We keep losing welding jobs to people whose robots don't drag a torch cable round the outside of the arm. Ours snag on fixtures and wear through. So I want our own six-axis through-arm arc welding robot, delivered with wire feeder, shock sensor and an air-cooled 350 A torch for 1.2 mm wire. Plan on 1,500 a year. Buyers are job shops welding brackets and frames in cells full of spatter, fume and grinding dust.

It has to drop into our existing cells: 1445 mm reach from the base axis to the wrist centre, four M16 anchors on a 300 mm square. Payload is 6 kg at the tool face, with its centre of gravity up to 60 mm beyond the face and 100 mm to one side. The feeder, about 4 kg, rides on the arm as well. I want at least 150 degrees either way at the base and 180 either way at the torch. The three big axes should do 200 deg/s and the wrist axes 350, and it should come back to a point within ±0.1 mm. Keep the whole thing under 170 kg with its welding gear, because the fitters' hoist is small. The torch cable is 26 mm thick and its ends are 34 mm, and a welder should be able to change it without taking the arm apart. The current cabinet stays: 200 V, 3132 W of motors in all.

Works cost should stay under 12,000 dollars without cabinet and welding gear. We're a foundry with a machine shop and a sheet metal corner, and we buy in motors, reducers and bearings. Two things we can't do: grind gear teeth after hardening, and cast in metal moulds.

---

**What the cable and the reach decide**

The torch cable sets the layout. A 26 mm cable with 34 mm ends has to pass through the forearm's roll axis (J4) and the tool's turning axis (J6), so both must be hollow. I line J4 to 50 mm, with a 38 mm bush at its rear, and give the tool flange a 38 mm bore. The feeder sits behind the elbow in line with J4, so the wire goes straight in.

For reach I put the shoulder 160 mm ahead of the base axis, make the lower arm 580 mm, and place the wrist centre 676 mm ahead of the elbow axis and 200 mm above it. That gives 160 + 580 + √(676² + 200²) = 1445 mm.

The forearm could be a fork that holds the wrist on both sides. It would be stiffer, but it fences the cable in, and every cable change means threading a 34 mm end between two walls. I choose a beam on one side only. The cable then lies open along the other side.

For the elbow I weigh a parallel link with J3's motor down at the shoulder. That takes a 3.1 kg motor off the elbow, which is worth 3.1 × 9.81 × 0.58 = 18 N m at J2, out of some hundreds. The link would sweep the space behind the arm, where I want J2 to lean back 90 degrees. J3's motor stays on its own axis.

**Torque, from the shoulder out**

The worst hold is the arm stretched level. I estimate 15 kg of lower arm at 0.3 m, 22 kg of elbow and feeder at 0.65 m, 11 kg of forearm at 1.0 m, 4 kg of wrist at 1.3 m, and the 6 kg payload, turned outward, at 1.49 m. That makes 9.81 × 43.9 = about 430 N m at J2. A 1200 W motor with 5.7 N m on a 121:1 cycloidal reducer gives 5.7 × 121 × 0.8 = 550 N m, and the reducer is rated at 600. The motor holds that torque to 2000 rpm, or about 100 deg/s, and beyond that it falls off.

J3 gets 600 W: 1.9 × 121 × 0.8 = 184 N m on a 245 N m reducer. The same weights, with levers 0.58 m shorter, ask about 140 of it. J1 carries no weight, only acceleration. A 900 W motor gives 2.9 × 110.6 × 0.8 = about 257 N m on a 490 N m reducer.

At the wrist the tool's centre of gravity lies √(175² + 100²) = 202 mm from J5, so 6 kg makes 11.9 N m, plus about 2 for the wrist itself. One 150 W motor type serves all three axes. J4 also turns the one-sided forearm, by estimate another 6 N m, and gives 22 N m on a 30 N m strain wave unit. J5 could give more but is held to its reducer's 17. J6 needs 5.9 and is held to 9 by its pinion's bearings.

**Getting the harness through the base**

The motor leads, gas hose and welding lead could hang in a loop outside the base, where spatter finds them. I send them up the middle instead. J1's reducer is hollow, and its motor stands 88 mm to one side and drives it through a 20:68 gear pair. A fixed steel tube with two acetal liners guards the lines. They are torsion cables for 360 deg/m, each free over at least 0.7 m, so 170 degrees twists them by 170 / 0.7 = 243 deg/m.

Two 32 mm conduits carry motor leads, gas and feeder lead on to the elbow. The welding lead runs alone in a third: 70 mm² for 350 A, so 5 A/mm². That one lies outside the arm, and must be tried for snagging on fixtures.

**Play at the wire**

We can't grind teeth after hardening, so gears need room for warp. For J1 I thin each gear's teeth by 0.1 mm. That is 0.2 mm at a 68 mm radius, ahead of a 32.54:1 reducer: 0.2 / 68 / 32.54 × 1445 = 0.13 mm at full reach. At the wire, with the torch straight out at 1976 mm, it is 0.18 mm. That is nearly all of the 0.2 mm that ±0.1 allows, so this pair needs bought ground gears or a split gear.

J6 has no reducer behind its last pair. Its 0.16 mm of play at 37.2 mm would show as 0.16 / 37.2 × 140 = 0.6 mm at the wire tip, which stands 140 mm off the axis. A large-bore strain wave unit would cure that, but the one at J4 is 142 mm across and the wrist head only 112. So I split the last gear: a sprung ring of teeth holds the pinion by both flanks, up to 1.6 N m at J6. The lapped bevel pair ahead of it leaves 0.04 / 14.4 / 5.47 × 140 = 0.07 mm.

The J5 and J6 motors sit 292 and 368 mm behind the J5 axis, and belts inside the beam drive the wrist. J6's drive passes through the centre of J5 on a shaft, and the controller cancels the coupling between the two. The motors are 115 mm long. At the wrist they would foul the work and load J3 more.

**Castings and sheet**

At 1,500 a year metal moulds would be worth a look, but we have none, so the big parts are sand cast with 1.2 degrees of draft and 2.5 mm of stock on machined faces. The base is grey iron, since weight there loads no motor. The turret is ductile iron, because its lug strikes the J1 stop in a crash. Lower arm, elbow and forearm are aluminium A356; in iron they would weigh 2.7 times as much. The small wrist housing is investment cast.

A closed, cored lower arm would be stiffer in torsion, but the harness would have to be threaded through it. I leave a channel open along one side, which needs no core, and close it with a 2 mm laser-cut steel cover.

The arm's hubs carry torque by friction. J2 peaks at 1100 N m on six M12 screws at 48 mm radius. At 50 kN each they hold 6 × 50 × 0.15 × 48 = 2160 N m. Bare screw heads would press on the aluminium at about 450 MPa, so hardened washers 24 mm across bring that down to about 160. Sand-cast A356 yields at about 165 in temper T6, which the model doesn't name yet, so loss of preload is to be measured.

**The tool end**

The sensor and torch stand off the cast bracket on 20 mm of phenolic laminate, which keeps welding current out of the wrist bearings. Four dowels hold the tool point. The bought sensor trips at about 30 N at the tip.

The sensor's body is live while welding. Its own boot leaves 71 mm of metal bare above it and 39 mm below, where a welder watching the seam could touch it. So a silicone shroud, 1.8 mm thick, covers the metal from the torch cable's end to below the neck clamp. It is slit and buttoned, and comes off for a cable change. Only the edges of the sensor's foot stand out of it, by up to 36 - √(35.8² - 17²) = 4.5 mm, next to the laminate. A bead of silicone sealant all round the foot covers them, and stays on when the shroud comes off. The air elbow passes through it, so that is plastic.

**Building and servicing it**

The J1 reducer goes into the turret, the turret onto the base, and the screws go in from below. The J1 motor drops in through the turret's lid opening. Then come the J2 drive, lower arm, and elbow with its drives. The wrist is built on the bench and joined to the forearm, which bolts on with four M8 screws. Harness, covers, feeder, torch and shroud come last.

Each cycloidal reducer has a grease inlet and an outlet. With a single socket the encoders would lose their count between two packs, so the battery's board has a spare one, and a new pack is plugged in before the old one comes out. Paired 4 mm holes at each joint take a pin gauge for zeroing.

**Check against the brief**

- Reach: met, 1445 mm.
- Payload: met for holding: J2 550 N m against about 430, J3 184 against 140, J5 17 against 14, J6 9 against 5.9. J4's 22 against an estimated 20 is thin, and the torch cable's stiffness comes on top, so that axis is to be tested, and gets a smaller motor pulley if it falls short.
- Turning: met, ±170 degrees at the base and ±205 at the torch.
- Mass: met, 145 + 7 = 152 kg with welding gear, against 170.
- Anchors: met, four M16 on 300 mm.
- Torch cable: met for size, since 34 mm ends pass 38 mm bores once the plastic cover is off the front one. Its life in twist is to be tested. The J5 and J6 leads beside it in J4 have about 0.3 m for 155 degrees, some 500 deg/m, and need a longer free run.
- Torch at 350 A: not shown. The neck's copper carries 350 / 62.8 = 5.6 A/mm²; its heating needs a duty cycle from the buyer and a heat run.
- Speed: to be tested. The axes are set for 240, 240, 230, 430, 430 and 630 deg/s, which needs up to 4840 rpm from the motors. At 200 deg/s J2 has only 1200 × 0.8 / 3.49 = 275 N m continuously, so lifting a stretched arm that fast uses overload: the motor's curve must show 430 / 121 / 0.8 = 4.4 N m at 4033 rpm.
- Return within ±0.1 mm: missed as drawn when a point is approached from both sides. J1's 0.18 mm and the bevel pair's 0.07 make ±0.125 at the wire. To be tested once J1's pair is changed.
- Motor power: met with a cap. The ratings add up to 3150 W against 3132, so J1's amplifier is set to hold its motor to 882 W: 882 + 1200 + 600 + 3 × 150 = 3132. That leaves J1 257 × 882 / 900 = 252 N m, and it carries no weight.
- Shock sensor: trip force to be tested on the finished torch with the shroud on, which could stiffen the sensor.
- Spatter and dust: to be tested. Covers close the rooms and seals close the joints.
- Cost: not costed; bought parts and castings must be priced first. Hobbed teeth, the coreless lower arm, laser-cut covers and one wrist motor type serve it.

Still open: peak torques exceed the reducers' rated figures, at J2 1100 N m on 600, so their short-time ratings need confirming, or the amplifiers' limits must come down; and J3 folds fully down only with the torch turned up, which the buyer has yet to accept.

design.py (build123d, millimetres) builds the pieces and their assembly, and ends with product, the parts list, where each made piece names the folder of its shop programs. Its other words: bodies: what moves as one, the first standing still; joins: how the copies of a body hold; joints: a tree, each at 0 in the pose drawn; after: joints that move first; couples: gears, screws, belts and cables; cables: drawn only; order: each copy with the way it comes from, and how far; show: about six seconds of the product at work; stands: false if it is held, hung or bolted down; mounted: what a wall, door or bench holds; yearly: how many are made in a year; spec: the ratings, loads, sizes and flows of such a product; drives: what moves each axis; tools: tool points with their payload; unit: two parts of one bought reducer or screw. Part 1 of 5:

FILE: design.py
"""Six-axis through-arm arc welding robot, 6 kg, 1445 mm reach, with wire feeder, shock sensor and torch."""

import math
from functools import cache
from typing import NamedTuple

from build123d import *


# ---------------------------------------------------------------- axes
SHOULDER_OFFSET, SHOULDER_HEIGHT = 160, 430  # J1 to J2
LOWER_ARM = 580  # J2 to J3
ELBOW_OFFSET = 200  # J3 to the J4 line
FOREARM = 676  # along J4, from J3 to the wrist point
FLANGE = 115  # wrist point to the tool flange
J2 = (-SHOULDER_OFFSET, 0, SHOULDER_HEIGHT)  # origin of the lower arm, from the middle of the base's underside
J3 = (-SHOULDER_OFFSET, 0, SHOULDER_HEIGHT + LOWER_ARM)  # origin of the elbow
WRIST = (J3[0] - FOREARM, 0, J3[2] + ELBOW_OFFSET)  # origin of forearm, wrist and torch

# ---------------------------------------------------------------- shop practice
DRAFT = 1.2  # degrees, on sand castings
STOCK = 2.5  # left on cast faces that are machined
LEAD_IN = 0.5  # chamfer of every seat and spigot
SLIP = 0.03  # a spigot is so much under its bore
SNUG = 0.01  # the seat of a pressed bearing or dowel is so much under it
PITCH = {3: 0.5, 4: 0.7, 5: 0.8, 6: 1, 8: 1.25, 10: 1.5, 12: 1.75, 16: 2}
CLEAR = {3: 3.4, 4: 4.5, 5: 5.5, 6: 6.6, 8: 9, 10: 11, 12: 13.5, 16: 18}
HEAD = {3: 5.5, 4: 7, 5: 8.5, 6: 10, 8: 13, 10: 16, 12: 18, 16: 24}  # ISO 4762
SOCKET = {3: 2.5, 4: 3, 5: 4, 6: 5, 8: 6, 10: 8, 12: 10, 16: 14}
SINK = {3: 6.5, 4: 8, 5: 10, 6: 11, 8: 15, 10: 17.5, 12: 20, 16: 28}
WASHERS = {10: (10.5, 20, 2.5), 12: (13, 24, 3)}  # hardened, under the class 12.9 screws that bear on aluminium
SHIM = 0.5  # nominal; chosen in steps of 0.02 at assembly
CORD, CORD_GROOVE = 2, (5.4, 1.5)  # O-rings lie in a step this much wider than the pilot, and this deep
SHAFT_FLAT = 0.5  # under a pulley's set screw
COVER = 3  # steel and aluminium covers
LID = 2
TOOLING_HOLE = 6.6  # the castings are screwed to the machine's table through these; afterwards they drain or get a stopper
MASTER_HOLE = (4, 5)  # one on each side of a joint; a gauge with two pins goes into both only in the pose drawn, where the encoder is zeroed
GLAND_THREAD, MOTOR_SOCKET = 25, 18  # the plugs of the motor leads pass through the glands' holes

UP, DOWN, NEAR, FAR, FRONT, REAR = (0, 0, 1), (0, 0, -1), (0, -1, 0), (0, 1, 0), (-1, 0, 0), (1, 0, 0)
ON_BASE = (Align.CENTER, Align.CENTER, Align.MIN)
HANGING = (Align.CENTER, Align.CENTER, Align.MAX)


class Motor(NamedTuple):
    """AC servo motor: flange face on z = 0, shaft toward +z, plugs toward -y."""
    flange: float
    flange_t: float
    body: float
    stator: float
    brake: float
    encoder: float
    pilot: float
    pcd: float
    screw: int
    shaft: float
    shaft_l: float
    key: float
    draw_bolt: int = 0
    spigot: float = 3


class Cycloid(NamedTuple):
    """Two-stage cycloidal reducer: the case's seat on z = 0, output toward +z."""
    outside: float
    pilot: float
    pcd: float
    screw: int
    output: float
    output_pcd: float
    output_screw: int
    shank: float
    seal: float
    ratio: float
    spread: float


class Belt(NamedTuple):
    """HTD 3M stage: teeth on the driven pulley, on the motor's pulley and on the belt."""
    driven: int
    driver: int
    teeth: int


J1_MOTOR = Motor(100, 10, 100, 84, 28, 23, 95, 115, 6, 19, 28, 6, spigot=5)
J2_MOTOR = Motor(130, 12, 114, 70, 26, 18, 110, 145, 8, 22, 39, 6, 6)
J3_MOTOR = Motor(80, 8, 80, 84, 32, 38, 70, 90, 6, 16, 36, 5, 5)
WRIST_MOTOR = Motor(40, 5, 40, 66, 28, 21, 30, 46, 4, 8, 25, 0)  # J4, J5 and J6
MOTOR_RING, SPIGOT_ROOM = 56, 0.2  # J1 to J3: an O-ring seals on the spigot's end, so that its whole length centres the motor
J2_REDUCER = Cycloid(183, 150, 168, 8, 120, 96, 12, 35, 47, 121, 34)
J3_REDUCER = Cycloid(133, 110, 123, 5, 98, 72, 10, 25, 35, 121, 38)
CYCLOID_BACK, CYCLOID_FLANGE, CYCLOID_OUT, CYCLOID_GEAR = 24, 20, 38, 30  # from the seat, both sizes
CYCLOID_SEAL = 7  # width of the seal on the input gear
CASE_SCREWS, CARRIER_POSTS = 16, (76, 256)  # each post of the carrier takes three screws, spread degrees apart

J1_CARRIER_Z, J1_FLANGE_Z, J1_CASE_Z, J1_TOP_Z, J1_GEAR_Z = 45, 73, 93, 113, 115  # hollow cycloidal reducer, size 50
J1_OUTSIDE, J1_PILOT, J1_PCD, J1_CARRIER, J1_CARRIER_PCD, J1_BORE = 222, 182, 204, 150, 118, 54
J1_HUB, J1_HUB_PCD, J1_UNIT_RATIO = 70, 86, 32.54
J1_MODULE, J1_GEAR_TEETH, J1_PINION_TEETH, J1_GEAR_WIDTH = 2, 68, 20, 12
J1_CENTRES = J1_MODULE * (J1_GEAR_TEETH + J1_PINION_TEETH) / 2
J1_PINION_HUB, J1_PINION_L = 34, 23

J4_OUTSIDE, J4_BODY, J4_PCD, J4_OUTPUT, J4_OUTPUT_PCD, J4_BORE, J4_INPUT, J4_INPUT_PCD = 142, 116, 130, 100, 84, 56, 72, 64
J4_FLANGE_T, J4_OUT, J4_DEPTH, J4_IN, J4_UNIT_RATIO = 10, 19, 35, 39, 30  # large-bore strain wave unit, size 32
J5_OUTSIDE, J5_BODY, J5_PCD, J5_OUTPUT, J5_OUTPUT_PCD, J5_BORE, J5_INPUT = 116, 70, 106, 64, 52, 16, 26
J5_PULLEY_SEAT, J5_KEY, J5_KEYWAY = 24, (3, 10), (1.8, 1.4)  # the input's end has a shoulder and a low DIN 6885 key; its ways' depth in shaft and hub
J5_FLANGE_T, J5_OUT, J5_DEPTH, J5_IN, J5_UNIT_RATIO = 7, 10, 20, 36, 50  # flat strain wave unit, size 20
BELT_PITCH, BELT_WIDTH, PULLEY_WIDTH, PULLEY_HUB, HUB_WALL = 3, 6, 9, 6, 5
J4_REGISTER = 2.5  # a rim this high centres the J4 pulley on the reducer's input
J4_BELT, J5_BELT, J6_BELT = Belt(80, 36, 140), Belt(36, 28, 236), Belt(60, 16, 291)
J6_MODULE, J6_GEAR_TEETH, J6_PINION_TEETH, J6_GEAR_WIDTH = 0.8, 93, 17, 6.5
J6_CENTRES = J6_MODULE * (J6_GEAR_TEETH + J6_PINION_TEETH) / 2
BEVEL_TEETH, BEVEL_PINION_TEETH, BEVEL_FACE = 36, 18, 5


# ---------------------------------------------------------------- modelling helpers
class Holes(NamedTuple):
    """Holes down from their places. pitch: tapped, depth being the thread's; sink: (diameter, height) of a counterbore that stands on the place."""
    places: list
    d: float
    depth: float
    pitch: float = 0
    through: bool = True
    sink: tuple = ()
    reamed: bool = False


class Seat(NamedTuple):
    """A stepped bore down from its place: (diameter, depth), and a third item for a step that fits and has a lead-in."""
    place: Location
    steps: list
    above: float = 6


class Flat(NamedTuple):
    """A face milled at its place, inside an outline."""
    place: Location
    outline: Sketch
    above: float = 6


def frame(at, way):
    return Plane(at, x_dir=(0, 1, 0) if abs(way[0]) == 1 else (1, 0, 0), z_dir=way).location


def polar(radius, angle):
    return radius * math.cos(math.radians(angle)), radius * math.sin(math.radians(angle))


def ring(at, way, pcd, angles):
    """Places on a bolt circle: at the given angles, or a number of them straddling the axes."""
    angles = [(k + 0.5) * 360 / angles for k in range(angles)] if isinstance(angles, int) else angles
    return [frame(at, way) * Pos(*polar(pcd / 2, a)) for a in angles]


def spots(way, level, points):
    """Places on a face: the points give the two other coordinates, in the order x, y, z."""
    axis = [abs(v) for v in way].index(1)
    return [frame((*p[:axis], level, *p[axis:]), way) for p in points]


def corners(x, y, centre=(0, 0)):
    return [(centre[0] + a * x, centre[1] + b * y) for a, b in ((-1, -1), (1, -1), (1, 1), (-1, 1))]


def raised(places, height):
    return [p * Pos(0, 0, height) for p in places]


def tapped(places, d, depth, through=False, pitch=0, sink=()):
    return Holes(places, d, depth, pitch or PITCH[d], through, sink)


def clear(places, screw, depth, sunk=0):
    return Holes(places, CLEAR[screw], depth, sink=(SINK[screw], sunk) if sunk else ())


def output_screws(unit):
    return [post + k * unit.spread for post in CARRIER_POSTS for k in (-1, 0, 1)]


def master(at, way):
    return Holes([Plane(at, z_dir=way).location], *MASTER_HOLE, through=False, reamed=True)


def grease_way(at, way, depth, d=10, pitch=1):
    """A blind drilling, and the fine thread for its plug."""
    return Holes([frame(at, way)], d - pitch, depth, through=False), tapped([frame(at, way)], d, d + 1, pitch=pitch)


def outline(*points):
    """A polygon; a third number rounds that corner."""
    if sum(a[0] * b[1] - a[1] * b[0] for a, b in zip(points, points[1:] + points[:1])) < 0:
        points = points[::-1]
    with BuildSketch() as shape:
        Polygon(*[p[:2] for p in points], align=None)
        for x, y, radius in [p for p in points if len(p) > 2]:
            fillet(shape.vertices().sort_by_distance((x, y, 0))[0], radius)
    return shape.sketch


def oblong(x0, x1, y0, y1, radius=0):
    return outline(*[(x, y, radius) if radius else (x, y) for x, y in ((x0, y0), (x1, y0), (x1, y1), (x0, y1))])


def disc(d, at=(0, 0)):
    with BuildSketch() as shape:
        with Locations(at):
            Circle(d / 2)
    return shape.sketch


def inset(shape, wall):
    with BuildSketch() as inner:
        add(shape)
        offset(amount=-wall, kind=Kind.INTERSECTION)
    return inner.sketch


def prism(shape, axis, start, end):
    """A shape drawn in the two other coordinates, run along "x", "y" or "z"."""
    plane = {"x": Plane.YZ.offset(min(start, end)), "y": Plane.XZ.offset(-max(start, end)), "z": Plane.XY.offset(min(start, end))}[axis]
    with BuildPart() as solid:
        extrude(plane * shape, amount=abs(end - start))
    return solid.part


def lathe(*profile):
    """A body of revolution about z from (diameter, z); a third number chamfers that corner."""
    points = []
    for before, (d, z, *size), after in zip(profile[-1:] + profile[:-1], profile, profile[1:] + profile[:1]):
        here = Vector(d / 2, z)
        near = [here + (Vector(p[0] / 2, p[1]) - here).normalized() * size[0] for p in (before, after)] if size else [here]
        points += [(p.X, p.Y) for p in near]
    with BuildPart() as solid:
        revolve(Plane.XZ * outline(*points), Axis.Z)
    return solid.part


def tube(outside, bore, z0, z1, edge=0):
    size = (edge,) if edge else ()
    return lathe((bore, z0, *size[:bore > 0]), (outside, z0, *size), (outside, z1, *size), (bore, z1, *size[:bore > 0]))


def slab(shape, parting, face, edge=0):
    """Part of a casting that is pulled along y: a side outline, drafted from the parting out to a face with a rounded rim."""
    plane = Plane.XZ.offset(-parting)
    with BuildPart() as solid:
        extrude(plane * shape, amount=abs(face - parting), taper=DRAFT)
        if edge:
            fillet(solid.faces().sort_by(Axis.Y)[0].edges(), edge)
        if face > parting:
            mirror(about=plane, mode=Mode.REPLACE)
    return solid.part


def mound(shape, z0, z1, edge=0):
    """The same for a casting that is pulled along z."""
    plane = Plane.XY.offset(z0)
    with BuildPart() as solid:
        extrude(plane * shape, amount=abs(z1 - z0), taper=DRAFT)
        if edge:
            fillet(solid.faces().sort_by(Axis.Z)[-1].edges(), edge)
        if z1 < z0:
            mirror(about=plane, mode=Mode.REPLACE)
    return solid.part


def tap_drill(holes):
    """Diameter and full depth of the drill under a thread."""
    return round(holes.d - holes.pitch + 0.01, 1), holes.depth + (0 if holes.through else 2 * holes.pitch)


def swarf(cut):
    """The solids that one machined feature takes away."""
    if isinstance(cut, Flat):
        return [cut.place * prism(cut.outline, "z", 0, cut.above)]
    if isinstance(cut, Seat):
        profile, top = [(0, cut.above)], 0
        for d, depth, *fits in cut.steps:
            wide = d + 2 * LEAD_IN * bool(fits)
            profile += [(wide, -top if top else cut.above)] + ([(wide, 0)] if fits and not top else [])
            profile += ([(d, -top - LEAD_IN)] if fits else []) + [(d, -depth)]
            top = depth
        return [cut.place * lathe(*profile, (0, -top))]
    profile = [(0, cut.sink[1]), (cut.sink[0], cut.sink[1]), (cut.sink[0], 0), (cut.d, 0)] if cut.sink else [(0, 1), (cut.d, 1)]
    if cut.through:
        profile += [(cut.d, -cut.depth - 0.5), (0, -cut.depth - 0.5)]
    elif cut.pitch:
        drill, deep = tap_drill(cut)
        profile += [(cut.d, -cut.depth), (drill, -cut.depth), (drill, -deep), (0, -deep - 0.3 * drill)]
    else:
        profile += [(cut.d, -cut.depth), (0, -cut.depth - 0.3 * cut.d)]
    hole = lathe(*profile)
    return [place * hole for place in cut.places]


def machine(*cuts):
    """Takes faces, seats and holes out of the part that is being built."""
    for cut in cuts:
        add(swarf(cut), mode=Mode.SUBTRACT)


def ring_step(bore, start=0):
    """The step in which an O-ring lies, below a face."""
    return bore + CORD_GROOVE[0], start + CORD_GROOVE[1]


def threads(*patterns):
    """The tapped holes of a piece, as product lists them."""
    return [{"male": False, "d": h.d, "pitch": h.pitch, "from": tuple(p.position), "to": tuple((p * Pos(0, 0, -h.depth)).position)}
            for h in patterns if isinstance(h, Holes) and h.pitch for p in h.places]


def stud(d, pitch, z0, z1, male=True):
    return {"male": male, "d": d, "pitch": pitch, "from": (0, 0, z0), "to": (0, 0, z1)}


def flank(module, teeth, backlash, radius):
    """Half the angle that an involute tooth (20 degrees) spans at a radius."""
    involute = lambda a: math.tan(a) - a
    pitch, pressure = module * teeth / 2, math.radians(20)
    at = math.acos(min(pitch * math.cos(pressure) / radius, 1))
    return math.degrees((math.pi * module / 2 - backlash) / (2 * pitch) + involute(pressure) - involute(at))


def spur(module, teeth, backlash):
    """Outline of a spur gear with a tooth on +x."""
    pitch, step = module * teeth / 2, 360 / teeth
    root, tip = pitch - 1.25 * module, pitch + module
    radii = root + 0.35 * module, pitch, tip
    half = [flank(module, teeth, backlash, r) for r in radii]
    edges = []
    for k in range(teeth):
        rising = [polar(r, k * step - h) for r, h in zip(radii, half)]
        falling = [polar(r, k * step + h) for r, h in zip(radii, half)][::-1]
        edges += [Edge.make_three_point_arc(*rising), Edge.make_line(rising[-1], falling[0]), Edge.make_three_point_arc(*falling),
                  Edge.make_three_point_arc(falling[-1], polar(root, (k + 0.5) * step), polar(radii[0], (k + 1) * step - half[0]))]
    return Face(Wire(edges))


def pitch_radius(teeth):
    return teeth * BELT_PITCH / (2 * math.pi)


def centres(belt):
    """Distance between the pulleys at which an endless belt is tight."""
    r1, r2, distance = pitch_radius(belt.driven), pitch_radius(belt.driver), belt.teeth * BELT_PITCH / 2
    for _ in range(20):
        lean = math.asin((r1 - r2) / distance)
        distance = (belt.teeth * BELT_PITCH - r1 * (math.pi + 2 * lean) - r2 * (math.pi - 2 * lean)) / (2 * math.cos(lean))
    return distance


def belt_point(belt, s, height):
    """The point s along the belt, clockwise from the top of the driven pulley, and height outside its pitch line."""
    r1, r2, distance = pitch_radius(belt.driven), pitch_radius(belt.driver), centres(belt)
    lean = math.asin((r1 - r2) / distance)
    run, wrap = distance * math.cos(lean), r2 * (math.pi - 2 * lean)
    if s < run:
        return (r1 + height) * math.sin(lean) + s * math.cos(lean), (r1 + height) * math.cos(lean) - s * math.sin(lean)
    if s < run + wrap:
        x, y = polar(r2 + height, math.degrees(math.pi / 2 - lean - (s - run) / r2))
        return distance + x, y
    if s < 2 * run + wrap:
        x, y = belt_point(belt, 2 * run + wrap - s - 1e-9, height)
        return x, -y
    return polar(r1 + height, math.degrees(lean - math.pi / 2 - (s - 2 * run - wrap) / r1))


def meshed(belt):
    """Places of the driven pulley and the motor's pulley in the belt's frame, each with a groove on a tooth."""
    distance = centres(belt)
    middles = [belt_point(belt, (k + 0.5) * BELT_PITCH, 0) for k in range(belt.teeth)]
    (x1, y1), (x2, y2) = min(middles), max(middles)
    return Rot(0, 0, math.degrees(math.atan2(y1, x1))), Pos(distance, 0) * Rot(0, 0, math.degrees(math.atan2(y2, x2 - distance)))


def plate(shape, thickness, *cuts):
    """A flat piece of sheet on z = 0."""
    with BuildPart() as sheet:
        extrude(shape, amount=thickness)
        machine(*cuts)
    return sheet.part


# ================================================================ base
BASE_D, BASE_H, BASE_WALL = 332, 125, 9
DECK_UNDER, DECK_TOP, DECK_SEAT = 30, 42, 28
ANCHOR, FOOT_H, ANCHOR_SEAT, ANCHOR_L = 150, 27, 25, 45  # four M16 anchors on a 300 square
FOOT, FOOT_BLEND = ((135, 64), (235, 24, 22)), 10  # half a foot, along its diagonal; its blend into the drum
BOX_HALF, BOX_END, PANEL_Y = 105, 258, 260
TRAY, TRAY_TOP = (-99, 99, 194, 252), 160  # battery bay
TRAY_NOTCH = ((24, 194), (9, 207.5)), ((24, 202), (11, 213.5))  # round the J1 stop: outside and inside the wall
PANEL_HALF, PANEL_Z, WINDOW = 85, (22, 108), (-70, 70, 32, 98)  # connector plate
TUBE_D, TUBE_BORE, TUBE_FLANGE, TUBE_FLANGE_T, TUBE_PCD, TUBE_TOP = 50, 47, 72, 3, 64, 146  # guards the harness in J1
TUBE_SEAT = 34  # its flange is sunk in the deck, which lets the harness turn up clear of the floor
LINER_BORE, LINER_COLLAR, LINER_MOUTH = 44, (55, 2.5), 4  # an acetal liner in each end, with a mouth of this radius
STOP_Y, STOP_D, STOP_DEPTH, STOP_HEAD, STOP_SLEEVE = 188, 25, 40, (32, 3), (35, 36)  # a crash at full speed bends the pin, which is then renewed
STOP_BOSS, STOP_THREAD = 56, 10
BAY_Y = (TRAY[2] + TRAY[3]) / 2
BOARD, BOARD_X, BOARD_LIFT, BOARD_T, BOARD_HOLES = (60, 36), -52, 6, 1.6, corners(26, 14)
BOARD_SOCKETS = [(18, 6), (4, 6)]  # the pack's, and a spare one for the next pack
PACK, PACK_X, PACK_EAR, PACK_EAR_T = (54, 30, 17), 46, 32, 2
BAY_HOLE = (-6, BAY_Y)
PLUGS = [(-46, 71), (4, 71)]  # motor power and encoders
GAS_INLET, WELD_INLET, PLATE_EARTH = (50, 85), (50, 52), (-21, 40)
CARRIER_RING = 95  # this O-ring and one round the cable tube keep J1's grease off the screws
J1_INLET_Z, J1_INLET_R = 36.5, 43  # grease goes in under the reducer and rises through it
BRIDGE_SPAN, BRIDGE_TOP, BRIDGE_FOOT, BRIDGE_H, BRIDGE_W, BRIDGE_T = 110, 66, 62, 21, 18, 3  # stands the service conduit off a cover
HARNESS_Y = 95  # one more bridge hangs under the deck, and the harness is tied to it
BONDING_AT = Pos(-BOX_HALF, 0, -STOCK) * Rot(0, DRAFT, 0) * frame((0, 206, 37), FRONT)  # for the cell's bonding strap; square to the box's drafted side
EARTH_AT, EARTH_BOSS, EARTH_BOSS_TOP = frame((-81, 225, DECK_SEAT), DOWN), (-100, -72, 216, 234), 50  # machined, and masked from the paint
BOX_EAR = (4, 30, 240)  # how far it stands out, its top and its near end
PLUG_SHELL, PLUG_FLANGE, PLUG_SCREWS, PLUG_T, INLET_D, WELD_SOCKET_D = 38, 48, 18.5, 3, 14, 26

ANCHORS = clear(spots(UP, ANCHOR_SEAT, corners(ANCHOR, ANCHOR)), 16, ANCHOR_SEAT + STOCK, sunk=6)
CARRIER_HOLES = clear(ring((0, 0, DECK_SEAT), DOWN, J1_CARRIER_PCD, 8), 10, J1_CARRIER_Z + 2 * STOCK - DECK_SEAT)
TUBE_HOLES = tapped(ring((0, 0, TUBE_SEAT), DOWN, TUBE_PCD, 4), 4, 6.5)
TRAY_HOLES = tapped(spots(UP, TRAY_TOP, corners(92, 20, (0, BAY_Y))), 4, 10)
STOP_HOLE = tapped(spots(UP, BASE_H - STOP_DEPTH, [(0, STOP_Y)]), 6, STOP_THREAD, through=True)
BOARD_POSTS = tapped(spots(UP, BASE_H, [(BOARD_X + x, BAY_Y + y) for x, y in BOARD_HOLES]), 3, 10, through=True)
PACK_HOLES = tapped(spots(UP, BASE_H, [(PACK_X + x, BAY_Y) for x in (-PACK_EAR, PACK_EAR)]), 4, 10, through=True)
PANEL_POINTS = corners(78, 36, (0, sum(PANEL_Z) / 2))
PANEL_HOLES = tapped(spots(FAR, PANEL_Y, PANEL_POINTS), 5, 14, through=True)
HARNESS_HOLES = tapped(spots(DOWN, DECK_UNDER, [(x, HARNESS_Y) for x in (-BRIDGE_SPAN / 2, BRIDGE_SPAN / 2)]), 5, DECK_TOP - DECK_UNDER, through=True)
EARTH_HOLE, BONDING_HOLE = tapped([EARTH_AT], 6, 12), tapped([BONDING_AT], 6, BASE_WALL, through=True)
J1_DRILLING, J1_INLET = grease_way((BASE_D / 2 - 0.8, 0, J1_INLET_Z), REAR, BASE_D / 2 - J1_INLET_R, 12, 1.5)
J1_RISER = Holes(spots(UP, J1_CARRIER_Z, [(J1_INLET_R, 0)]), 6, J1_CARRIER_Z - J1_INLET_Z - 2)
BASE_MASTER = master((BASE_D / 2 - 2.4, 0, 112), REAR)
BASE_WEEP = Holes(spots(FRONT, 0.4 - BASE_D / 2, [(0, 15)]), 6, BASE_WALL + 5)
BASE_DRAINS = Holes(spots(UP, DECK_TOP, [polar(128, a) for a in range(30, 390, 60)]), TOOLING_HOLE, DECK_TOP - DECK_UNDER)
BASE_CUTS = [
    Flat(frame((0, 0, 0), DOWN), oblong(-230, 230, -300, 230, 20)),
    Seat(frame((0, 0, DECK_SEAT), DOWN), [(146, 0.01)]),
    Seat(frame((0, 0, DECK_SEAT), DOWN), [(TUBE_FLANGE + 2, TUBE_SEAT - DECK_SEAT), ring_step(TUBE_D, TUBE_SEAT - DECK_SEAT)]),
    Seat(frame((0, 0, J1_CARRIER_Z + 2), UP), [(186, 0.01)]),
    Seat(frame((0, 0, J1_CARRIER_Z + 2), UP), [(J1_CARRIER, 2, "H7"), ring_step(CARRIER_RING, 2), (TUBE_D, 24, "H7")]),
    Flat(frame((0, 0, TRAY_TOP), UP), oblong(-120, 120, 180, 270, 15)),
    Seat(frame((0, STOP_Y, BASE_H), UP), [(STOP_D, STOP_DEPTH, "H8")]),
    Seat(EARTH_AT, [(26, 0.01)]),
    ANCHORS, CARRIER_HOLES, TUBE_HOLES, TRAY_HOLES, STOP_HOLE, BOARD_POSTS, PACK_HOLES, PANEL_HOLES, HARNESS_HOLES, EARTH_HOLE, BONDING_HOLE, BASE_DRAINS,
    J1_DRILLING, J1_INLET, J1_RISER, BASE_MASTER, BASE_WEEP,
    Holes(spots(UP, BASE_H, [BAY_HOLE]), 12, 10),
]


def tray_outline(side, end, radius, notch):
    """The battery bay, drawn in from its sides and from its ends."""
    x, y0, y1 = TRAY[1] - side, TRAY[2] + end, TRAY[3] - end
    (mouth, _), (width, back) = notch
    half = [(width, back, 8), (mouth, y0, 3), (x, y0, radius), (x, y1, radius)]
    return outline(*half, *[(-p[0], *p[1:]) for p in half[::-1]])


@cache
def base_casting():
    with BuildSketch() as feet:
        with PolarLocations(0, 4, start_angle=45):
            add(outline(*FOOT, *[(p[0], -p[1], *p[2:]) for p in FOOT[::-1]]))
    with BuildSketch() as box_room:
        add(oblong(BASE_WALL - BOX_HALF, BOX_HALF - BASE_WALL, 100, BOX_END - BASE_WALL, 8))
        Circle(BASE_D / 2 + 1, mode=Mode.SUBTRACT)
        fillet(box_room.vertices().group_by(Axis.Y)[0], 6)
    with BuildPart() as base:
        add(mound(disc(BASE_D), -STOCK, BASE_H, 2))
        add([mound(Sketch([foot]), -STOCK, FOOT_H, 4) for foot in feet.faces()])
        fillet(base.edges().filter_by(lambda e: 0 < e.center().Z < FOOT_H + 1 and abs(math.hypot(e.center().X, e.center().Y) - BASE_D / 2) < 1), FOOT_BLEND)
        add(mound(oblong(-BOX_HALF, BOX_HALF, 60, BOX_END, 12), -STOCK, BASE_H, 2))
        add(mound(tray_outline(0, 0, 8, TRAY_NOTCH[0]), BASE_H - 1, TRAY_TOP + STOCK))
        add(mound(oblong(-BOX_HALF - BOX_EAR[0], 10 - BOX_HALF, BOX_EAR[2], BOX_END + BOX_EAR[0] / 2, 6), -STOCK, BOX_EAR[1], 3))
        add(prism(oblong(-PANEL_HALF - 2, PANEL_HALF + 2, -STOCK, PANEL_Z[1] + 2), "y", BOX_END - 6, PANEL_Y))
        add(mound(disc(BASE_D - 2 * BASE_WALL - 4), BASE_H, DECK_TOP, 6), mode=Mode.SUBTRACT)
        add(mound(disc(BASE_D - 2 * BASE_WALL - 10), -STOCK, DECK_UNDER, 6), mode=Mode.SUBTRACT)
        add(mound(box_room.sketch, -STOCK, BASE_H - BASE_WALL, 3), mode=Mode.SUBTRACT)
        add(mound(oblong(-40, 40, 125, 190, 8), -STOCK, DECK_UNDER - 2, 4), mode=Mode.SUBTRACT)  # the harness passes under the deck
        add(mound(tray_outline(14, 8, 4, TRAY_NOTCH[1]), TRAY_TOP + STOCK, BASE_H, 2), mode=Mode.SUBTRACT)
        add(prism(oblong(*WINDOW, 6), "y", BOX_END - 16, PANEL_Y), mode=Mode.SUBTRACT)
        add(mound(disc(176), DECK_TOP - 1, J1_CARRIER_Z + 2 + STOCK))
        add(mound(disc(142), DECK_UNDER + 1, DECK_SEAT - STOCK))
        rib = oblong(60, BASE_D / 2 - 5, -10, 10, 3)  # round the grease drilling
        add([mound(rib, DECK_TOP - 1, J1_CARRIER_Z + 1, 2), mound(rib, DECK_UNDER + 1, DECK_SEAT + 0.5)])
        add(mound(disc(STOP_BOSS, (0, STOP_Y + 1)), BASE_H - 2, BASE_H - STOP_DEPTH - STOP_THREAD, 4))
        add(mound(disc(STOP_D - 2 * STOCK, (0, STOP_Y)), BASE_H, BASE_H - STOP_DEPTH + STOCK, 3), mode=Mode.SUBTRACT)  # the socket is cast hollow
        add(prism(oblong(*EARTH_BOSS, 8), "z", DECK_SEAT - STOCK, EARTH_BOSS_TOP))
        add(mound(disc(TUBE_D - 2 * STOCK - 1), J1_CARRIER_Z + 2 + STOCK, DECK_SEAT - STOCK), mode=Mode.SUBTRACT)
    return base.part


def make_base():
    with BuildPart() as base:
        add(base_casting())
        machine(*BASE_CUTS)
    return base.part


PLUG_HOLES = tapped(spots(UP, COVER, [p for plug in PLUGS for p in corners(PLUG_SCREWS, PLUG_SCREWS, plug)]), 3, COVER, through=True)
PLATE_EARTH_HOLE = tapped(spots(UP, COVER, [PLATE_EARTH]), 6, COVER, through=True)  # masked from the paint on both sides


def make_connector_plate():
    return plate(oblong(-PANEL_HALF, PANEL_HALF, *PANEL_Z, 5), COVER, clear(spots(UP, COVER, PANEL_POINTS), 5, COVER), PLUG_HOLES, PLATE_EARTH_HOLE,
                 *[Holes(spots(UP, COVER, points), d + 0.5, COVER) for points, d in ((PLUGS, PLUG_SHELL), ([GAS_INLET], INLET_D), ([WELD_INLET], WELD_SOCKET_D))])


def make_battery_lid():
    return plate(inset(tray_outline(0, 0, 8, TRAY_NOTCH[0]), 1), LID, clear(spots(UP, LID, [tuple(p.position)[:2] for p in TRAY_HOLES.places]), 4, LID))


def make_battery_board():  # with its sockets soldered on
    with BuildPart() as board:
        add(plate(oblong(-BOARD[0] / 2, BOARD[0] / 2, -BOARD[1] / 2, BOARD[1] / 2), BOARD_T, Holes(spots(UP, BOARD_T, BOARD_HOLES), 3.2, BOARD_T)))
        add([prism(oblong(x - 3, x + 3, y - 4, y + 4), "z", 1, BOARD_T + 6) for x, y in BOARD_SOCKETS])
    return board.part


TUBE_FLANGE_HOLES = clear(ring((0, 0, 0), DOWN, TUBE_PCD, 4), 4, TUBE_FLANGE_T)
TUBE_UNDER = TUBE_SEAT - TUBE_FLANGE_T
TUBE_L = TUBE_TOP - TUBE_UNDER
LINER_L, LINER_GRIP = (TUBE_L - 1) / 2, 15


def make_cable_tube():
    with BuildPart() as guard:
        add(lathe((TUBE_BORE, 0, LEAD_IN), (TUBE_FLANGE, 0, LEAD_IN), (TUBE_FLANGE, TUBE_FLANGE_T), (TUBE_D - SLIP, TUBE_FLANGE_T),
                  (TUBE_D - SLIP, TUBE_L, 0.8), (TUBE_BORE, TUBE_L, 0.3)))
        machine(TUBE_FLANGE_HOLES)
    return guard.part


def make_tube_liner():
    (collar, thick), tight, easy = LINER_COLLAR, TUBE_BORE + 0.1, TUBE_BORE - 0.3
    with BuildPart() as liner:
        add(lathe((LINER_BORE, -LINER_L, LEAD_IN), (easy, -LINER_L, 0.3), (easy, -LINER_GRIP - 1), (tight, -LINER_GRIP), (tight, 0), (collar, 0), (collar, thick, LEAD_IN), (LINER_BORE, thick)))
        fillet(liner.faces().sort_by(Axis.Z)[-1].inner_wires()[0].edges(), LINER_MOUTH)
    return liner.part


STOP_TOP = STOP_SLEEVE[1] + STOP_HEAD[1]


def make_j1_stop():  # its screw only keeps it in the socket
    shank, head = STOP_D - SLIP, STOP_HEAD[0]
    return lathe((CLEAR[6], -STOP_DEPTH), (shank, -STOP_DEPTH, 1), (shank, STOP_SLEEVE[1]), (head, STOP_SLEEVE[1]), (head, STOP_TOP, LEAD_IN),
                 (SINK[6], STOP_TOP), (SINK[6], 0), (CLEAR[6], 0))


# ================================================================ turret
TURRET_D, TURRET_WALL, TURRET_UNDER, TURRET_FLOOR, TURRET_TOP, TURRET_LID_Z = 326, 8, 128, 141, 289, 282
J1_MOTOR_Z, GEAR_ROOM, GEAR_ROOM_Z, TUBE_SEAL = 145, 156, 130, (50, 65, 8)
SLOPE = ((-162, 254), (-75, TURRET_TOP))  # the two conduits leave through this face
CHUTE = ((-162, 219, 14), (*SLOPE[0], 14), (*SLOPE[1], 14), (54, TURRET_TOP, 14), (54, 170, 14), (-80, 168, 14))
CHUTE_Y = -190
CHUTE_POINTS = [(-151, 225), (-151, 247), (-72, 278), (42, 277), (42, 182), (-76, 179)]
THROAT = ((-164, TURRET_UNDER), (-164, 282, 30), (-224, 316, 70))  # front of the column, swelling out to the shoulder
COLUMN = (*THROAT, (-257, 400), (-160, 440), (-62, 440), (-58, TURRET_UNDER))
COLUMN_Y, CHIN_Y = -48, 54
CHIN = (*THROAT, (-257, 400, 90), (-260, 450), (-62, 450), (-58, TURRET_UNDER))  # cups the J2 motor's flange from below
CHIN_SLOPE = ((-5, 100), (CHIN_Y, 100), (CHIN_Y, 356, 50), (-5, 446))  # seen from the front
SHOULDER_D, SHOULDER_BACK_D, SHOULDER_Y, J2_SEAT_Y, J2_MOTOR_Y = 204, 178, -52, -18, 24
COLUMN_RIB, COLUMN_RIB_Y = ((-122, 284), (-62, 284), (-62, 342, 3)), -58
BUFFER_PAD, BUFFER_PAD_Y = ((-181, 232, 3), (-155, 288, 3), (-134, 260), (-150, 232)), (-114, -40)  # meets the lower buffer
BUFFER_D, BUFFER_L = 30, 36
WELL, WELL_D, WELL_Z, WELL_BOSS = (86, -100), 40, 258, (52, 236)  # J2's rear buffer stands in here, with room to swell
CLIP_D, CLIP_W, CLIP_T, CLIP_LINER, CLIP_EAR, CLIP_END = 30, 15, 1, 1.8, 24, 31.5  # the P-clip at the end of the harness's twist loop
CLIP_AT = (14, -81, TURRET_FLOOR)  # under the lid
J1_LUG, J1_LUG_Z = ((-150, 17), (-191, 10, 3)), (136, 160)  # half of it, in plan
HATCH, LID_RECESS, RIM_UNDER = (-6, 170, -120, 72), (-24, 200, -140, 90), 266  # over the J1 motor
J1_MOTOR_PAD, J1_RING_D = 114, 232
LID_POINTS = [(-13, -127), (-13, -24), (-13, 79), (56, -127), (122, 79)]
GLAND_SLOT, GLAND_SQUEEZE, GLAND_T, CONDUIT_D, CONDUIT_PITCH, SERVICE_D = (76, 40), 2, 5, 32, 34, 24
CONDUIT_ROOT, CLAMP, CLAMP_SCREWS = 29, (80, 31), corners(10, 26)  # two halves reach into a groove of each corrugated conduit
SLOPE_ANGLE = math.degrees(math.atan2(SLOPE[1][1] - SLOPE[0][1], SLOPE[1][0] - SLOPE[0][0]))
SLOT_Y, SLOT_RUN_OUT = -157, 10  # both conduits leave outboard of all that the lower arm sweeps; their seat runs out through the chute's face
TURRET_SLOT = Pos(SLOPE[0][0], SLOT_Y, SLOPE[0][1]) * Rot(0, -SLOPE_ANGLE, 0) * Pos(52, 0, -4.5)
SERVICE_OUTLET = (96, 235)  # y and z where the service conduit leaves the turret's back
BRIDGE_ON_CHUTE = (-62, 244)
J2_GLAND_AT = (-112, 312)


def pilot_steps(d, depth, start=0):
    """A pilot bore with its O-ring's step, from start to depth."""
    return [ring_step(d, start), (d, depth, "H7")]


def motor_steps(motor):
    """A motor's pilot bore, and the O-ring's step in its floor."""
    return [(motor.pilot, motor.spigot + SPIGOT_ROOM, "H7"), ring_step(MOTOR_RING, motor.spigot)]


def seal_depth(motor):
    """How far behind a motor's flange the shaft seal begins."""
    return motor_steps(motor)[-1][1]


def cycloid_cuts(unit, motor, centre, face, seat, motor_y):
    """What a housing gets for a cycloidal reducer from -y and its motor from +y. All threads are blind, so no grease gets by."""
    x, _, z = centre
    return [Seat(frame((x, face, z), NEAR), [(unit.outside + 19, 0.01)]),
            Seat(frame((x, face, z), NEAR), [(unit.outside + 3, seat - face), *pilot_steps(unit.pilot, seat - face + CYCLOID_BACK + 1, seat - face)]),
            Seat(frame((x, motor_y, z), FAR), [(motor.pcd + 27, 0.01)]),
            Seat(frame((x, motor_y, z), FAR), [*motor_steps(motor), (unit.seal, seal_depth(motor) + CYCLOID_SEAL, "H8"), (unit.shank + 3, 20)]),
            tapped(ring((x, seat, z), NEAR, unit.pcd, CASE_SCREWS), unit.screw, 2 * unit.screw + 3),
            tapped(ring((x, motor_y, z), FAR, motor.pcd, 4), motor.screw, 8 + 1.6 * PITCH[motor.screw])]


J2_CUTS = cycloid_cuts(J2_REDUCER, J2_MOTOR, J2, SHOULDER_Y, J2_SEAT_Y, J2_MOTOR_Y)
J2_CUTS[2] = Flat(frame((J2[0], J2_MOTOR_Y, J2[2]), FAR), outline(*[(*p, 14) for p in corners(J2_MOTOR.flange / 2 + 2, J2_MOTOR.flange / 2 + 2)]))
J1_CASE_HOLES = tapped(ring((0, 0, J1_CASE_Z), DOWN, J1_PCD, 8), 8, 18)
J1_MOTOR_HOLES = tapped(ring((J1_CENTRES, 0, J1_MOTOR_Z), UP, J1_MOTOR.pcd, 4), J1_MOTOR.screw, 8)
J1_OUTLET = tapped(spots(UP, TURRET_FLOOR, [(14, 60)]), 10, TURRET_FLOOR - GEAR_ROOM_Z, True, 1)  # for old grease, under the lid
J2_DRILLING, J2_INLET = grease_way((J2[0] + SHOULDER_D / 2 - 2, 10, J2[2]), REAR, 32)  # behind the reducer; the old grease leaves at the arm's hub
WELL_HOLE, CLIP_HOLE = tapped(spots(UP, WELL_Z, [WELL]), 8, 14), tapped([Pos(*CLIP_AT) * Pos(0, -CLIP_EAR)], 6, 14)
TURRET_CLAMP_HOLES = tapped([TURRET_SLOT * Pos(*p) for p in CLAMP_SCREWS], 4, 10)
TURRET_MASTERS = master((TURRET_D / 2, 0, 134.5), REAR), master((J2[0] + SHOULDER_D / 2 - 0.2, -8, J2[2]), REAR)
LID_HOLES = tapped(spots(UP, TURRET_LID_Z, LID_POINTS), 5, 10)
CHUTE_HOLES = tapped(spots(NEAR, CHUTE_Y, CHUTE_POINTS), 5, 10)
J2_GLAND = tapped(spots(FAR, CHIN_Y, [J2_GLAND_AT]), GLAND_THREAD, 17, True, 1.5)
TURRET_DRAINS = Holes(spots(UP, TURRET_FLOOR, [(48, -112), (116, -76), (116, 66)]), TOOLING_HOLE, TURRET_FLOOR - TURRET_UNDER)
TURRET_VENTS = Holes(spots(NEAR, COLUMN_Y, [(-143, 306), (-180, 320)]), TOOLING_HOLE, CHIN_Y - COLUMN_Y)
DRUM_VENTS = Holes(spots(FAR, TURRET_D / 2 - 2, [(30, 200), (30, 258)]), TOOLING_HOLE, TURRET_WALL + 2)
SERVICE_HOLE = Holes(spots(REAR, 134, [SERVICE_OUTLET]), SERVICE_D + 1, 32, sink=(SERVICE_D + 1, 8))
TURRET_CUTS = [
    Seat(frame((0, 0, J1_CASE_Z), DOWN), [(240, 0.01)]),
    Seat(frame((0, 0, J1_CASE_Z), DOWN), [*pilot_steps(J1_PILOT, J1_TOP_Z + 0.5 - J1_CASE_Z), (GEAR_ROOM, GEAR_ROOM_Z - J1_CASE_Z),
                                          (TUBE_SEAL[1], GEAR_ROOM_Z + TUBE_SEAL[2] - J1_CASE_Z, "H8"), (TUBE_D + 4, TURRET_FLOOR + 1 - J1_CASE_Z)]),
    Flat(frame((0, 0, TURRET_LID_Z), UP), oblong(*LID_RECESS, 16)),
    Flat(frame((J1_CENTRES, 0, J1_MOTOR_Z), UP), oblong(-58, 58, -58, 58, 25)),
    Seat(frame((J1_CENTRES, 0, J1_MOTOR_Z), UP), [*motor_steps(J1_MOTOR), (50, J1_MOTOR_Z - J1_TOP_Z)]),
    Flat(frame((0, CHUTE_Y, 0), NEAR), oblong(-180, 72, 150, 315, 11)),
    Seat(frame((*WELL, TURRET_LID_Z), UP), [(WELL_D, TURRET_LID_Z - WELL_Z)]),
    *J2_CUTS, J1_CASE_HOLES, J1_MOTOR_HOLES, J1_OUTLET, LID_HOLES, CHUTE_HOLES, J2_GLAND, TURRET_DRAINS, TURRET_VENTS, DRUM_VENTS, SERVICE_HOLE,
    J2_DRILLING, J2_INLET, WELL_HOLE, CLIP_HOLE, TURRET_CLAMP_HOLES, *TURRET_MASTERS,
]


def hatch(rim):
    """The opening over the J1 motor, grown by a rim."""
    with BuildSketch() as shape:
        add(oblong(HATCH[0] - rim, HATCH[1], HATCH[2] - rim, HATCH[3] + rim, 6))
        Circle(min(TURRET_D / 2 - 10 + rim, TURRET_D / 2 - 1), mode=Mode.INTERSECT)
    return shape.sketch


def conduit_entry(depth, run_out=0):
    """The slot for two conduits, under a flat seat for their clamps."""
    with BuildPart() as entry:
        with BuildSketch():
            SlotOverall(*GLAND_SLOT)
        extrude(amount=-depth)
        add(prism(oblong(-CLAMP[0] / 2 - 1, CLAMP[0] / 2 + 1, -CLAMP[1] - 1 - run_out, CLAMP[1] + 1, 6), "z", 0, 25))
    return entry.part


def j1_lug():
    side = oblong(J1_LUG[1][0] - 1, J1_LUG[0][0], *J1_LUG_Z, 3)
    with BuildPart() as lug:
        add([slab(side, 0, y) for y in (-20, 20)])
        add(prism(outline(*J1_LUG, *[(p[0], -p[1], *p[2:]) for p in J1_LUG[::-1]]), "z", J1_LUG_Z[0] - 1, J1_LUG_Z[1] + 1), mode=Mode.INTERSECT)
    return lug.part


def chin():
    with BuildPart() as cup:
        add(slab(outline(*CHIN), 0, CHIN_Y + 5))
        add(prism(outline(*CHIN_SLOPE), "x", -300, 0), mode=Mode.INTERSECT)
        rim = cup.edges().filter_by(lambda e: e.bounding_box().max.Y > CHIN_Y / 2 and e.bounding_box().size.Z > 1 and e.bounding_box().min.Y > -0.1)
        fillet([e for e in rim if e.bounding_box().size.Z > e.bounding_box().size.Y], 8)
        half = J2_MOTOR.flange / 2 + 4
        add(slab(outline(*[(*p, 16) for p in corners(half, half, J2[::2])]), CHIN_Y + 1, J2_MOTOR_Y + STOCK), mode=Mode.SUBTRACT)
    return cup.part


@cache
def turret_skin():
    roof = outline((-175, 100), (-175, SLOPE[0][1] - 5.5), (*SLOPE[1], 14), (175, TURRET_TOP), (175, 100))
    with BuildPart() as turret:
        add([slab(roof, 0, -170), slab(roof, 0, 170)])
        add(tube(TURRET_D, 0, TURRET_UNDER, TURRET_TOP + 5), mode=Mode.INTERSECT)
        add(slab(outline(*CHUTE), 0, CHUTE_Y - STOCK))
        add(prism(inset(oblong(*LID_RECESS, 16), -1.5), "z", TURRET_LID_Z + STOCK, TURRET_TOP + 5), mode=Mode.SUBTRACT)
        add([slab(outline(*COLUMN), 0, COLUMN_Y, 6), chin()])
        add(slab(disc(SHOULDER_D, J2[::2]), 0, SHOULDER_Y + 10, 5))
        add(slab(disc(SHOULDER_D - 6, J2[::2]), 0, SHOULDER_Y - STOCK))
        add(frame(J2, FAR) * lathe((0, 0), (SHOULDER_D, 0), (SHOULDER_BACK_D, J2_MOTOR_Y - 2, 2), (0, J2_MOTOR_Y - 2)))
        add([slab(disc(J2_MOTOR.pcd + 24, J2[::2]), 0, J2_MOTOR_Y + STOCK), slab(outline(*BUFFER_PAD), *BUFFER_PAD_Y[::-1])])
        add([slab(outline(*COLUMN_RIB), 0, COLUMN_RIB_Y, 2), j1_lug()])
        add(slab(oblong(J2[0] + 70, J2[0] + SHOULDER_D / 2 - 1.8, J2[2] - 10, J2[2] + 10, 4), 0, J2_MOTOR_Y - 4, 2))  # boss of the grease inlet
        add(Rot(0, 0, 180) * tube(J1_RING_D, 0, J1_CASE_Z - STOCK, TURRET_UNDER + 1))
        add(Pos(J1_CENTRES, 0) * tube(100, 0, J1_CASE_Z + 12, TURRET_UNDER + 1))
    return turret.part

@cache
def turret_room():
    """The core: drum, chute and column, and the gear room under the floor."""
    with BuildPart() as room:
        add(prism(outline((-160, 120), (-160, 244), (-72, TURRET_TOP - 12), (160, TURRET_TOP - 12), (160, 120)), "y", -170, 170))
        add(tube(TURRET_D - 2 * TURRET_WALL, 0, TURRET_FLOOR, TURRET_TOP, 4), mode=Mode.INTERSECT)
        add(prism(inset(outline(*CHUTE), 12), "y", CHUTE_Y + 14, -60))
        add(prism(inset(outline(*[p[:2] for p in CHUTE]), 18), "y", CHUTE_Y - 30, -60))
        add(prism(outline((-152, 230), (-152, 288, 20), (-196, 315, 5), (-196, 328, 5), (-70, 328, 10), (-70, 230, 12)), "y", COLUMN_Y + 10, CHIN_Y - 12))
        add(prism(hatch(24), "z", RIM_UNDER, TURRET_TOP), mode=Mode.SUBTRACT)
        add(prism(hatch(0), "z", RIM_UNDER - 1, TURRET_TOP + 30))
        add(prism(disc(WELL_BOSS[0], WELL), "z", WELL_BOSS[1], TURRET_LID_Z + STOCK), mode=Mode.SUBTRACT)
        add(prism(disc(WELL_D - 2 * STOCK, WELL), "z", WELL_Z + STOCK, TURRET_TOP))
        add(TURRET_SLOT * conduit_entry(23, SLOT_RUN_OUT))
        add([Pos(J1_CENTRES, 0) * prism(pad, "z", TURRET_FLOOR - 1, J1_MOTOR_Z + STOCK) for pad in (oblong(-50, 50, -50, 50, 18), disc(J1_MOTOR_PAD))], mode=Mode.SUBTRACT)
        add(lathe((0, J1_CASE_Z - 10), (J1_PILOT - 6, J1_CASE_Z - 10), (J1_PILOT - 6, J1_TOP_Z - 2), (GEAR_ROOM - 5, J1_TOP_Z - 2),
                  (GEAR_ROOM - 5, GEAR_ROOM_Z - STOCK), (TUBE_D - 2, GEAR_ROOM_Z - STOCK), (TUBE_D - 2, TURRET_FLOOR + 2), (0, TURRET_FLOOR + 2)))
        add(Pos(J1_CENTRES, 0) * tube(44, 0, J1_TOP_Z + 3, J1_MOTOR_Z + 5))
    return room.part


def cycloid_room(unit, centre, face, seat):
    """The cast pocket that becomes a cycloidal reducer's seat."""
    floor = max(face - seat - CYCLOID_BACK, face - STOCK + 0.5)  # it stays short of the parting
    steps = ((unit.outside - 4, 0), (unit.outside - 5.5, face - seat), (unit.pilot - 6, face - seat), (unit.pilot - 7, floor))
    return frame((centre[0], face - STOCK, centre[2]), NEAR) * lathe((0, 0), *steps, (0, steps[-1][1]))


@cache
def turret_casting():
    with BuildPart() as turret:
        add(turret_skin())
        add([turret_room(), cycloid_room(J2_REDUCER, J2, SHOULDER_Y, J2_SEAT_Y)], mode=Mode.SUBTRACT)
        add(frame(J2, FAR) * lathe((0, -1), (31, -1), (32.4, J2_MOTOR_Y + 4), (0, J2_MOTOR_Y + 4)), mode=Mode.SUBTRACT)
    return turret.part


def make_turret():
    with BuildPart() as turret:
        add(turret_casting())
        machine(*TURRET_CUTS)
    return turret.part


def make_turret_lid():
    return plate(hatch(14), LID, clear(spots(UP, LID, LID_POINTS), 5, LID), Holes(spots(UP, LID, [WELL]), WELL_D, LID))


SADDLE_SPAN, SADDLE_T, SADDLE_W = 42, 1.2, 16
CHUTE_BRIDGE_HOLES = clear(spots(UP, COVER, [(BRIDGE_ON_CHUTE[0] + x, BRIDGE_ON_CHUTE[1]) for x in (-BRIDGE_SPAN / 2, BRIDGE_SPAN / 2)]), 5, COVER)


def make_chute_cover():
    return plate(inset(outline(*CHUTE), 4), COVER, clear(spots(UP, COVER, CHUTE_POINTS), 5, COVER), CHUTE_BRIDGE_HOLES)


def make_conduit_gland():
    with BuildPart() as gland:
        with BuildSketch():
            SlotOverall(GLAND_SLOT[0] + GLAND_SQUEEZE, GLAND_SLOT[1] + GLAND_SQUEEZE)
            with GridLocations(CONDUIT_PITCH, 0, 2, 1):
                Circle(CONDUIT_D / 2 - 1, mode=Mode.SUBTRACT)
        extrude(amount=GLAND_T)
    return gland.part


def make_conduit_clamp():
    with BuildSketch() as half:
        add(oblong(-CLAMP[0] / 2, CLAMP[0] / 2, -CLAMP[1], CLAMP[1], 5))
        add(oblong(-CLAMP[0], CLAMP[0], -CLAMP[1] - 1, 0.3), mode=Mode.SUBTRACT)
        with GridLocations(CONDUIT_PITCH, 0, 2, 1):
            Circle(CONDUIT_ROOT / 2, mode=Mode.SUBTRACT)
    return plate(half.sketch, LID, clear(spots(UP, LID, CLAMP_SCREWS[2:]), 4, LID))


J1_GEAR_HOLES = clear(ring((0, 0, J1_GEAR_WIDTH - 5.5), UP, J1_HUB_PCD, 6), 5, J1_GEAR_WIDTH - 5.5, sunk=6)
J1_BACKLASH, J6_BACKLASH = 0.1, 0.08  # off each gear's teeth; room for 0.27 and 0.2 of warp and centre error, as the shop grinds no flanks after the quench
BEVEL_BACKLASH = 0.02  # off each bevel gear's teeth


def make_j1_centre_gear():
    with BuildPart() as gear:
        extrude(spur(J1_MODULE, J1_GEAR_TEETH, J1_BACKLASH), amount=J1_GEAR_WIDTH)
        machine(Seat(frame((0, 0, 0), DOWN), [(J1_HUB, J1_GEAR_WIDTH + 1, "H7")]), J1_GEAR_HOLES)
    return gear.part


J1_PINION_SCREW = tapped([frame((0, J1_PINION_HUB / 2, J1_PINION_L - 5), FAR)], 5, 8, through=True)
J1_KEYWAY = J1_MOTOR.shaft / 2 + 2.8


def make_j1_pinion():
    with BuildPart() as pinion:
        extrude(spur(J1_MODULE, J1_PINION_TEETH, J1_BACKLASH), amount=J1_GEAR_WIDTH + 1)
        add(tube(J1_PINION_HUB, 0, 1, J1_PINION_L, LEAD_IN))
        machine(Seat(frame((0, 0, J1_PINION_L), UP), [(J1_MOTOR.shaft, J1_PINION_L + 1, "H7")]), J1_PINION_SCREW)
        add(prism(oblong(0, J1_KEYWAY, -J1_MOTOR.key / 2, J1_MOTOR.key / 2), "z", 0, J1_PINION_L), mode=Mode.SUBTRACT)
    return pinion.part


# ================================================================ lower arm
ARM_PARTING, ARM_INNER, ARM_FLOOR, ARM_HUB_Y, ARM_OUTER = -78, -70, -90, -93, -135
ARM_WAIST, ARM_WALL, J2_HUB_D, J3_HUB_D = 134, 18, 166, 138
ARM_BOW = ((-75, 34), (0, 178, 120), (0, 452, 90), (-61, 548), (0, LOWER_ARM), (60, 614), (ARM_WAIST, 466, 120), (ARM_WAIST, 45, 120), (66, -50), (0, 0))
CHANNEL = ((0, -100), (-3, 40, 80), (ARM_WALL, 118, 60), (ARM_WALL, 470, 60), (-30, 560, 60), (-78, 660), (14, 668),
           (ARM_WAIST - ARM_WALL, 463, 100), (ARM_WAIST - ARM_WALL, 52, 100), (26, -100))
ARM_RISE = ((ARM_HUB_Y, -160), (ARM_HUB_Y, -5, 120), (ARM_OUTER, 95, 120), (ARM_OUTER, 760), (-40, 760), (-40, -160))  # the channel's walls, seen from the front
ARM_FALL = ((ARM_OUTER - 9, -100), (ARM_OUTER - 9, 440), (ARM_OUTER, 440), (ARM_OUTER, 490, 120), (ARM_HUB_Y, 580, 100), (ARM_HUB_Y, 680), (-40, 680), (-40, -100))
ARM_SKEW = 18  # degrees by which the rise lies lower at the back
J2_OUT_Y, J3_SEAT_Y = J2_SEAT_Y - CYCLOID_OUT, -26
J3_OUT_Y = J3_SEAT_Y - CYCLOID_OUT
BUFFERS, BUFFER_Y = [(-26, 145), (-38, 465)], -86  # front stops of J2 and J3
BACK_BUFFER = Pos(142, ARM_PARTING, 404) * Rot(0, 90 - 23, 0) * Rot(DRAFT, 0, 0) * Pos(0, -22, 0)  # rear stop of J3, square to its drafted pad
ARM_SWELL = ((6, 392), (-13, 412, 12), (-13, 452), (6, 452))
ARM_MIDDLE = ARM_WAIST / 2
ARM_COVER_Z, ARM_COVER_ROWS, CLEAT_Z = (124, 464), (140, 294, 450), 205
ARM_COVER_POINTS = [(ARM_MIDDLE + x, z) for z in ARM_COVER_ROWS for x in (-BRIDGE_SPAN / 2, BRIDGE_SPAN / 2)]
CLEAT, CLEAT_SCREWS, STRAP = (86, 27, 15), (-38, 38), (92, 14)
CLEAT_SQUEEZE = 2  # off the conduits' crests, between cleat and channel
CONDUIT_Y = ARM_FLOOR - (CONDUIT_D - CLEAT_SQUEEZE) / 2

J2_HUB_SEAT, J3_HUB_SEAT = -77, -79
HUB_RING = 50  # an O-ring in each hub keeps the grease off the screws
J2_HUB_HOLES, J3_HUB_HOLES = [Holes(ring((0, seat, z), NEAR, unit.output_pcd, output_screws(unit)), CLEAR[unit.output_screw], out - seat + 4, sink=(WASHERS[unit.output_screw][1] + 1, 48))
                              for unit, seat, out, z in ((J2_REDUCER, J2_HUB_SEAT, J2_OUT_Y, 0), (J3_REDUCER, J3_HUB_SEAT, J3_OUT_Y, LOWER_ARM))]
ARM_COVER_HOLES = tapped(spots(NEAR, ARM_OUTER, ARM_COVER_POINTS), 5, 12)
BUFFER_HOLES = tapped([frame((x, BUFFER_Y, z), FRONT) for x, z in BUFFERS] + [BACK_BUFFER], 8, 14)
GREASE_HOLES = tapped(spots(NEAR, ARM_FLOOR + 1, [(-16, -7), (0, LOWER_ARM)]), 10, 36, True, 1, sink=(15, 14))  # the old grease of J2 and J3 leaves here
ARM_MASTERS = master((J2_HUB_D / 2 + 7.7, -62, 0), REAR), master((polar(J3_HUB_D / 2, 45)[0], -80, LOWER_ARM + polar(J3_HUB_D / 2, 45)[1]), (1, 0, 1))
ARM_DRAINS = Holes(spots(NEAR, ARM_FLOOR, corners(30, 170, (ARM_MIDDLE, LOWER_ARM / 2))), TOOLING_HOLE, ARM_INNER - ARM_FLOOR)
ARM_CUTS = [
    Seat(frame((0, J2_OUT_Y + 2, 0), FAR), [(190, 0.01)]),
    Seat(frame((0, J2_OUT_Y + 2, 0), FAR), [(J2_REDUCER.output, 2, "H7"), ring_step(HUB_RING, 2)]),
    Seat(frame((0, J3_OUT_Y + 2, LOWER_ARM), FAR), [(150, 0.01)]),
    Seat(frame((0, J3_OUT_Y + 2, LOWER_ARM), FAR), [(J3_REDUCER.output, 2, "H7"), ring_step(HUB_RING, 2)]),
    *[Flat(frame((0, BUFFER_Y - 19, 0), FAR), oblong(x - 30, x, -z - 25, -z + 25, 7), 40) for x, z in BUFFERS],
    J2_HUB_HOLES, J3_HUB_HOLES, ARM_COVER_HOLES, BUFFER_HOLES, GREASE_HOLES, ARM_DRAINS, *ARM_MASTERS,
]


@cache
def lower_arm_casting():
    with BuildSketch() as bow:
        add([outline(*ARM_BOW), disc(J2_HUB_D), disc(J3_HUB_D, (0, LOWER_ARM))])
        for x, z in [p for p in ARM_BOW if len(p) == 2 and p[0]]:
            fillet(bow.vertices().sort_by_distance((x, z, 0))[0], 40)
    with BuildPart() as arm:
        add(slab(bow.sketch, ARM_PARTING, ARM_OUTER - 5))
        extrude(Plane.YZ * outline(*ARM_RISE), amount=160, dir=(1, 0, -math.tan(math.radians(ARM_SKEW))), both=True, mode=Mode.INTERSECT)
        add(prism(outline(*ARM_FALL), "x", -120, 160), mode=Mode.INTERSECT)
        outer = arm.edges().filter_by(lambda e: e.bounding_box().max.Y < ARM_HUB_Y + 1)
        fillet([e for e in outer if e.geom_type != GeomType.LINE or abs(e.tangent_at(0.5).X) < 0.999], 6)
        add(slab(bow.sketch, ARM_PARTING, ARM_INNER, 5))
        add(slab(outline(*CHANNEL), ARM_OUTER - 1, ARM_FLOOR, 5), mode=Mode.SUBTRACT)
        add([slab(disc(J2_HUB_D + 16), ARM_PARTING, J2_OUT_Y + 2 + STOCK), slab(disc(J2_HUB_D + 16), ARM_PARTING, ARM_PARTING - 3, 2)])
        add(slab(disc(J3_HUB_D - 8, (0, LOWER_ARM)), ARM_PARTING, J3_OUT_Y + 2 + STOCK))
        for x, z in BUFFERS:
            pad = oblong(x - STOCK, 8, z - 18, z + 18, 5)
            add([slab(pad, ARM_PARTING, BUFFER_Y - 18, 3), slab(pad, ARM_PARTING, ARM_INNER + 1, 3)])
        top, low = [(BACK_BUFFER * Pos(x, 22, 0)).position for x in (-36, 20)]
        wedge = outline((top.X, top.Z), (low.X, low.Z, 4), (top.X, low.Z - 24))
        add([slab(wedge, ARM_PARTING, -120, 3), slab(wedge, ARM_PARTING, ARM_INNER - 1, 2)])
        add([slab(outline(*ARM_SWELL), ARM_PARTING, y, 4) for y in (BUFFER_Y - 6, ARM_INNER - 1)])
    return arm.part


def make_lower_arm():
    with BuildPart() as arm:
        add(lower_arm_casting())
        machine(*ARM_CUTS)
    return arm.part


CLEAT_POINTS = [(ARM_MIDDLE + x, CLEAT_Z) for x in CLEAT_SCREWS]
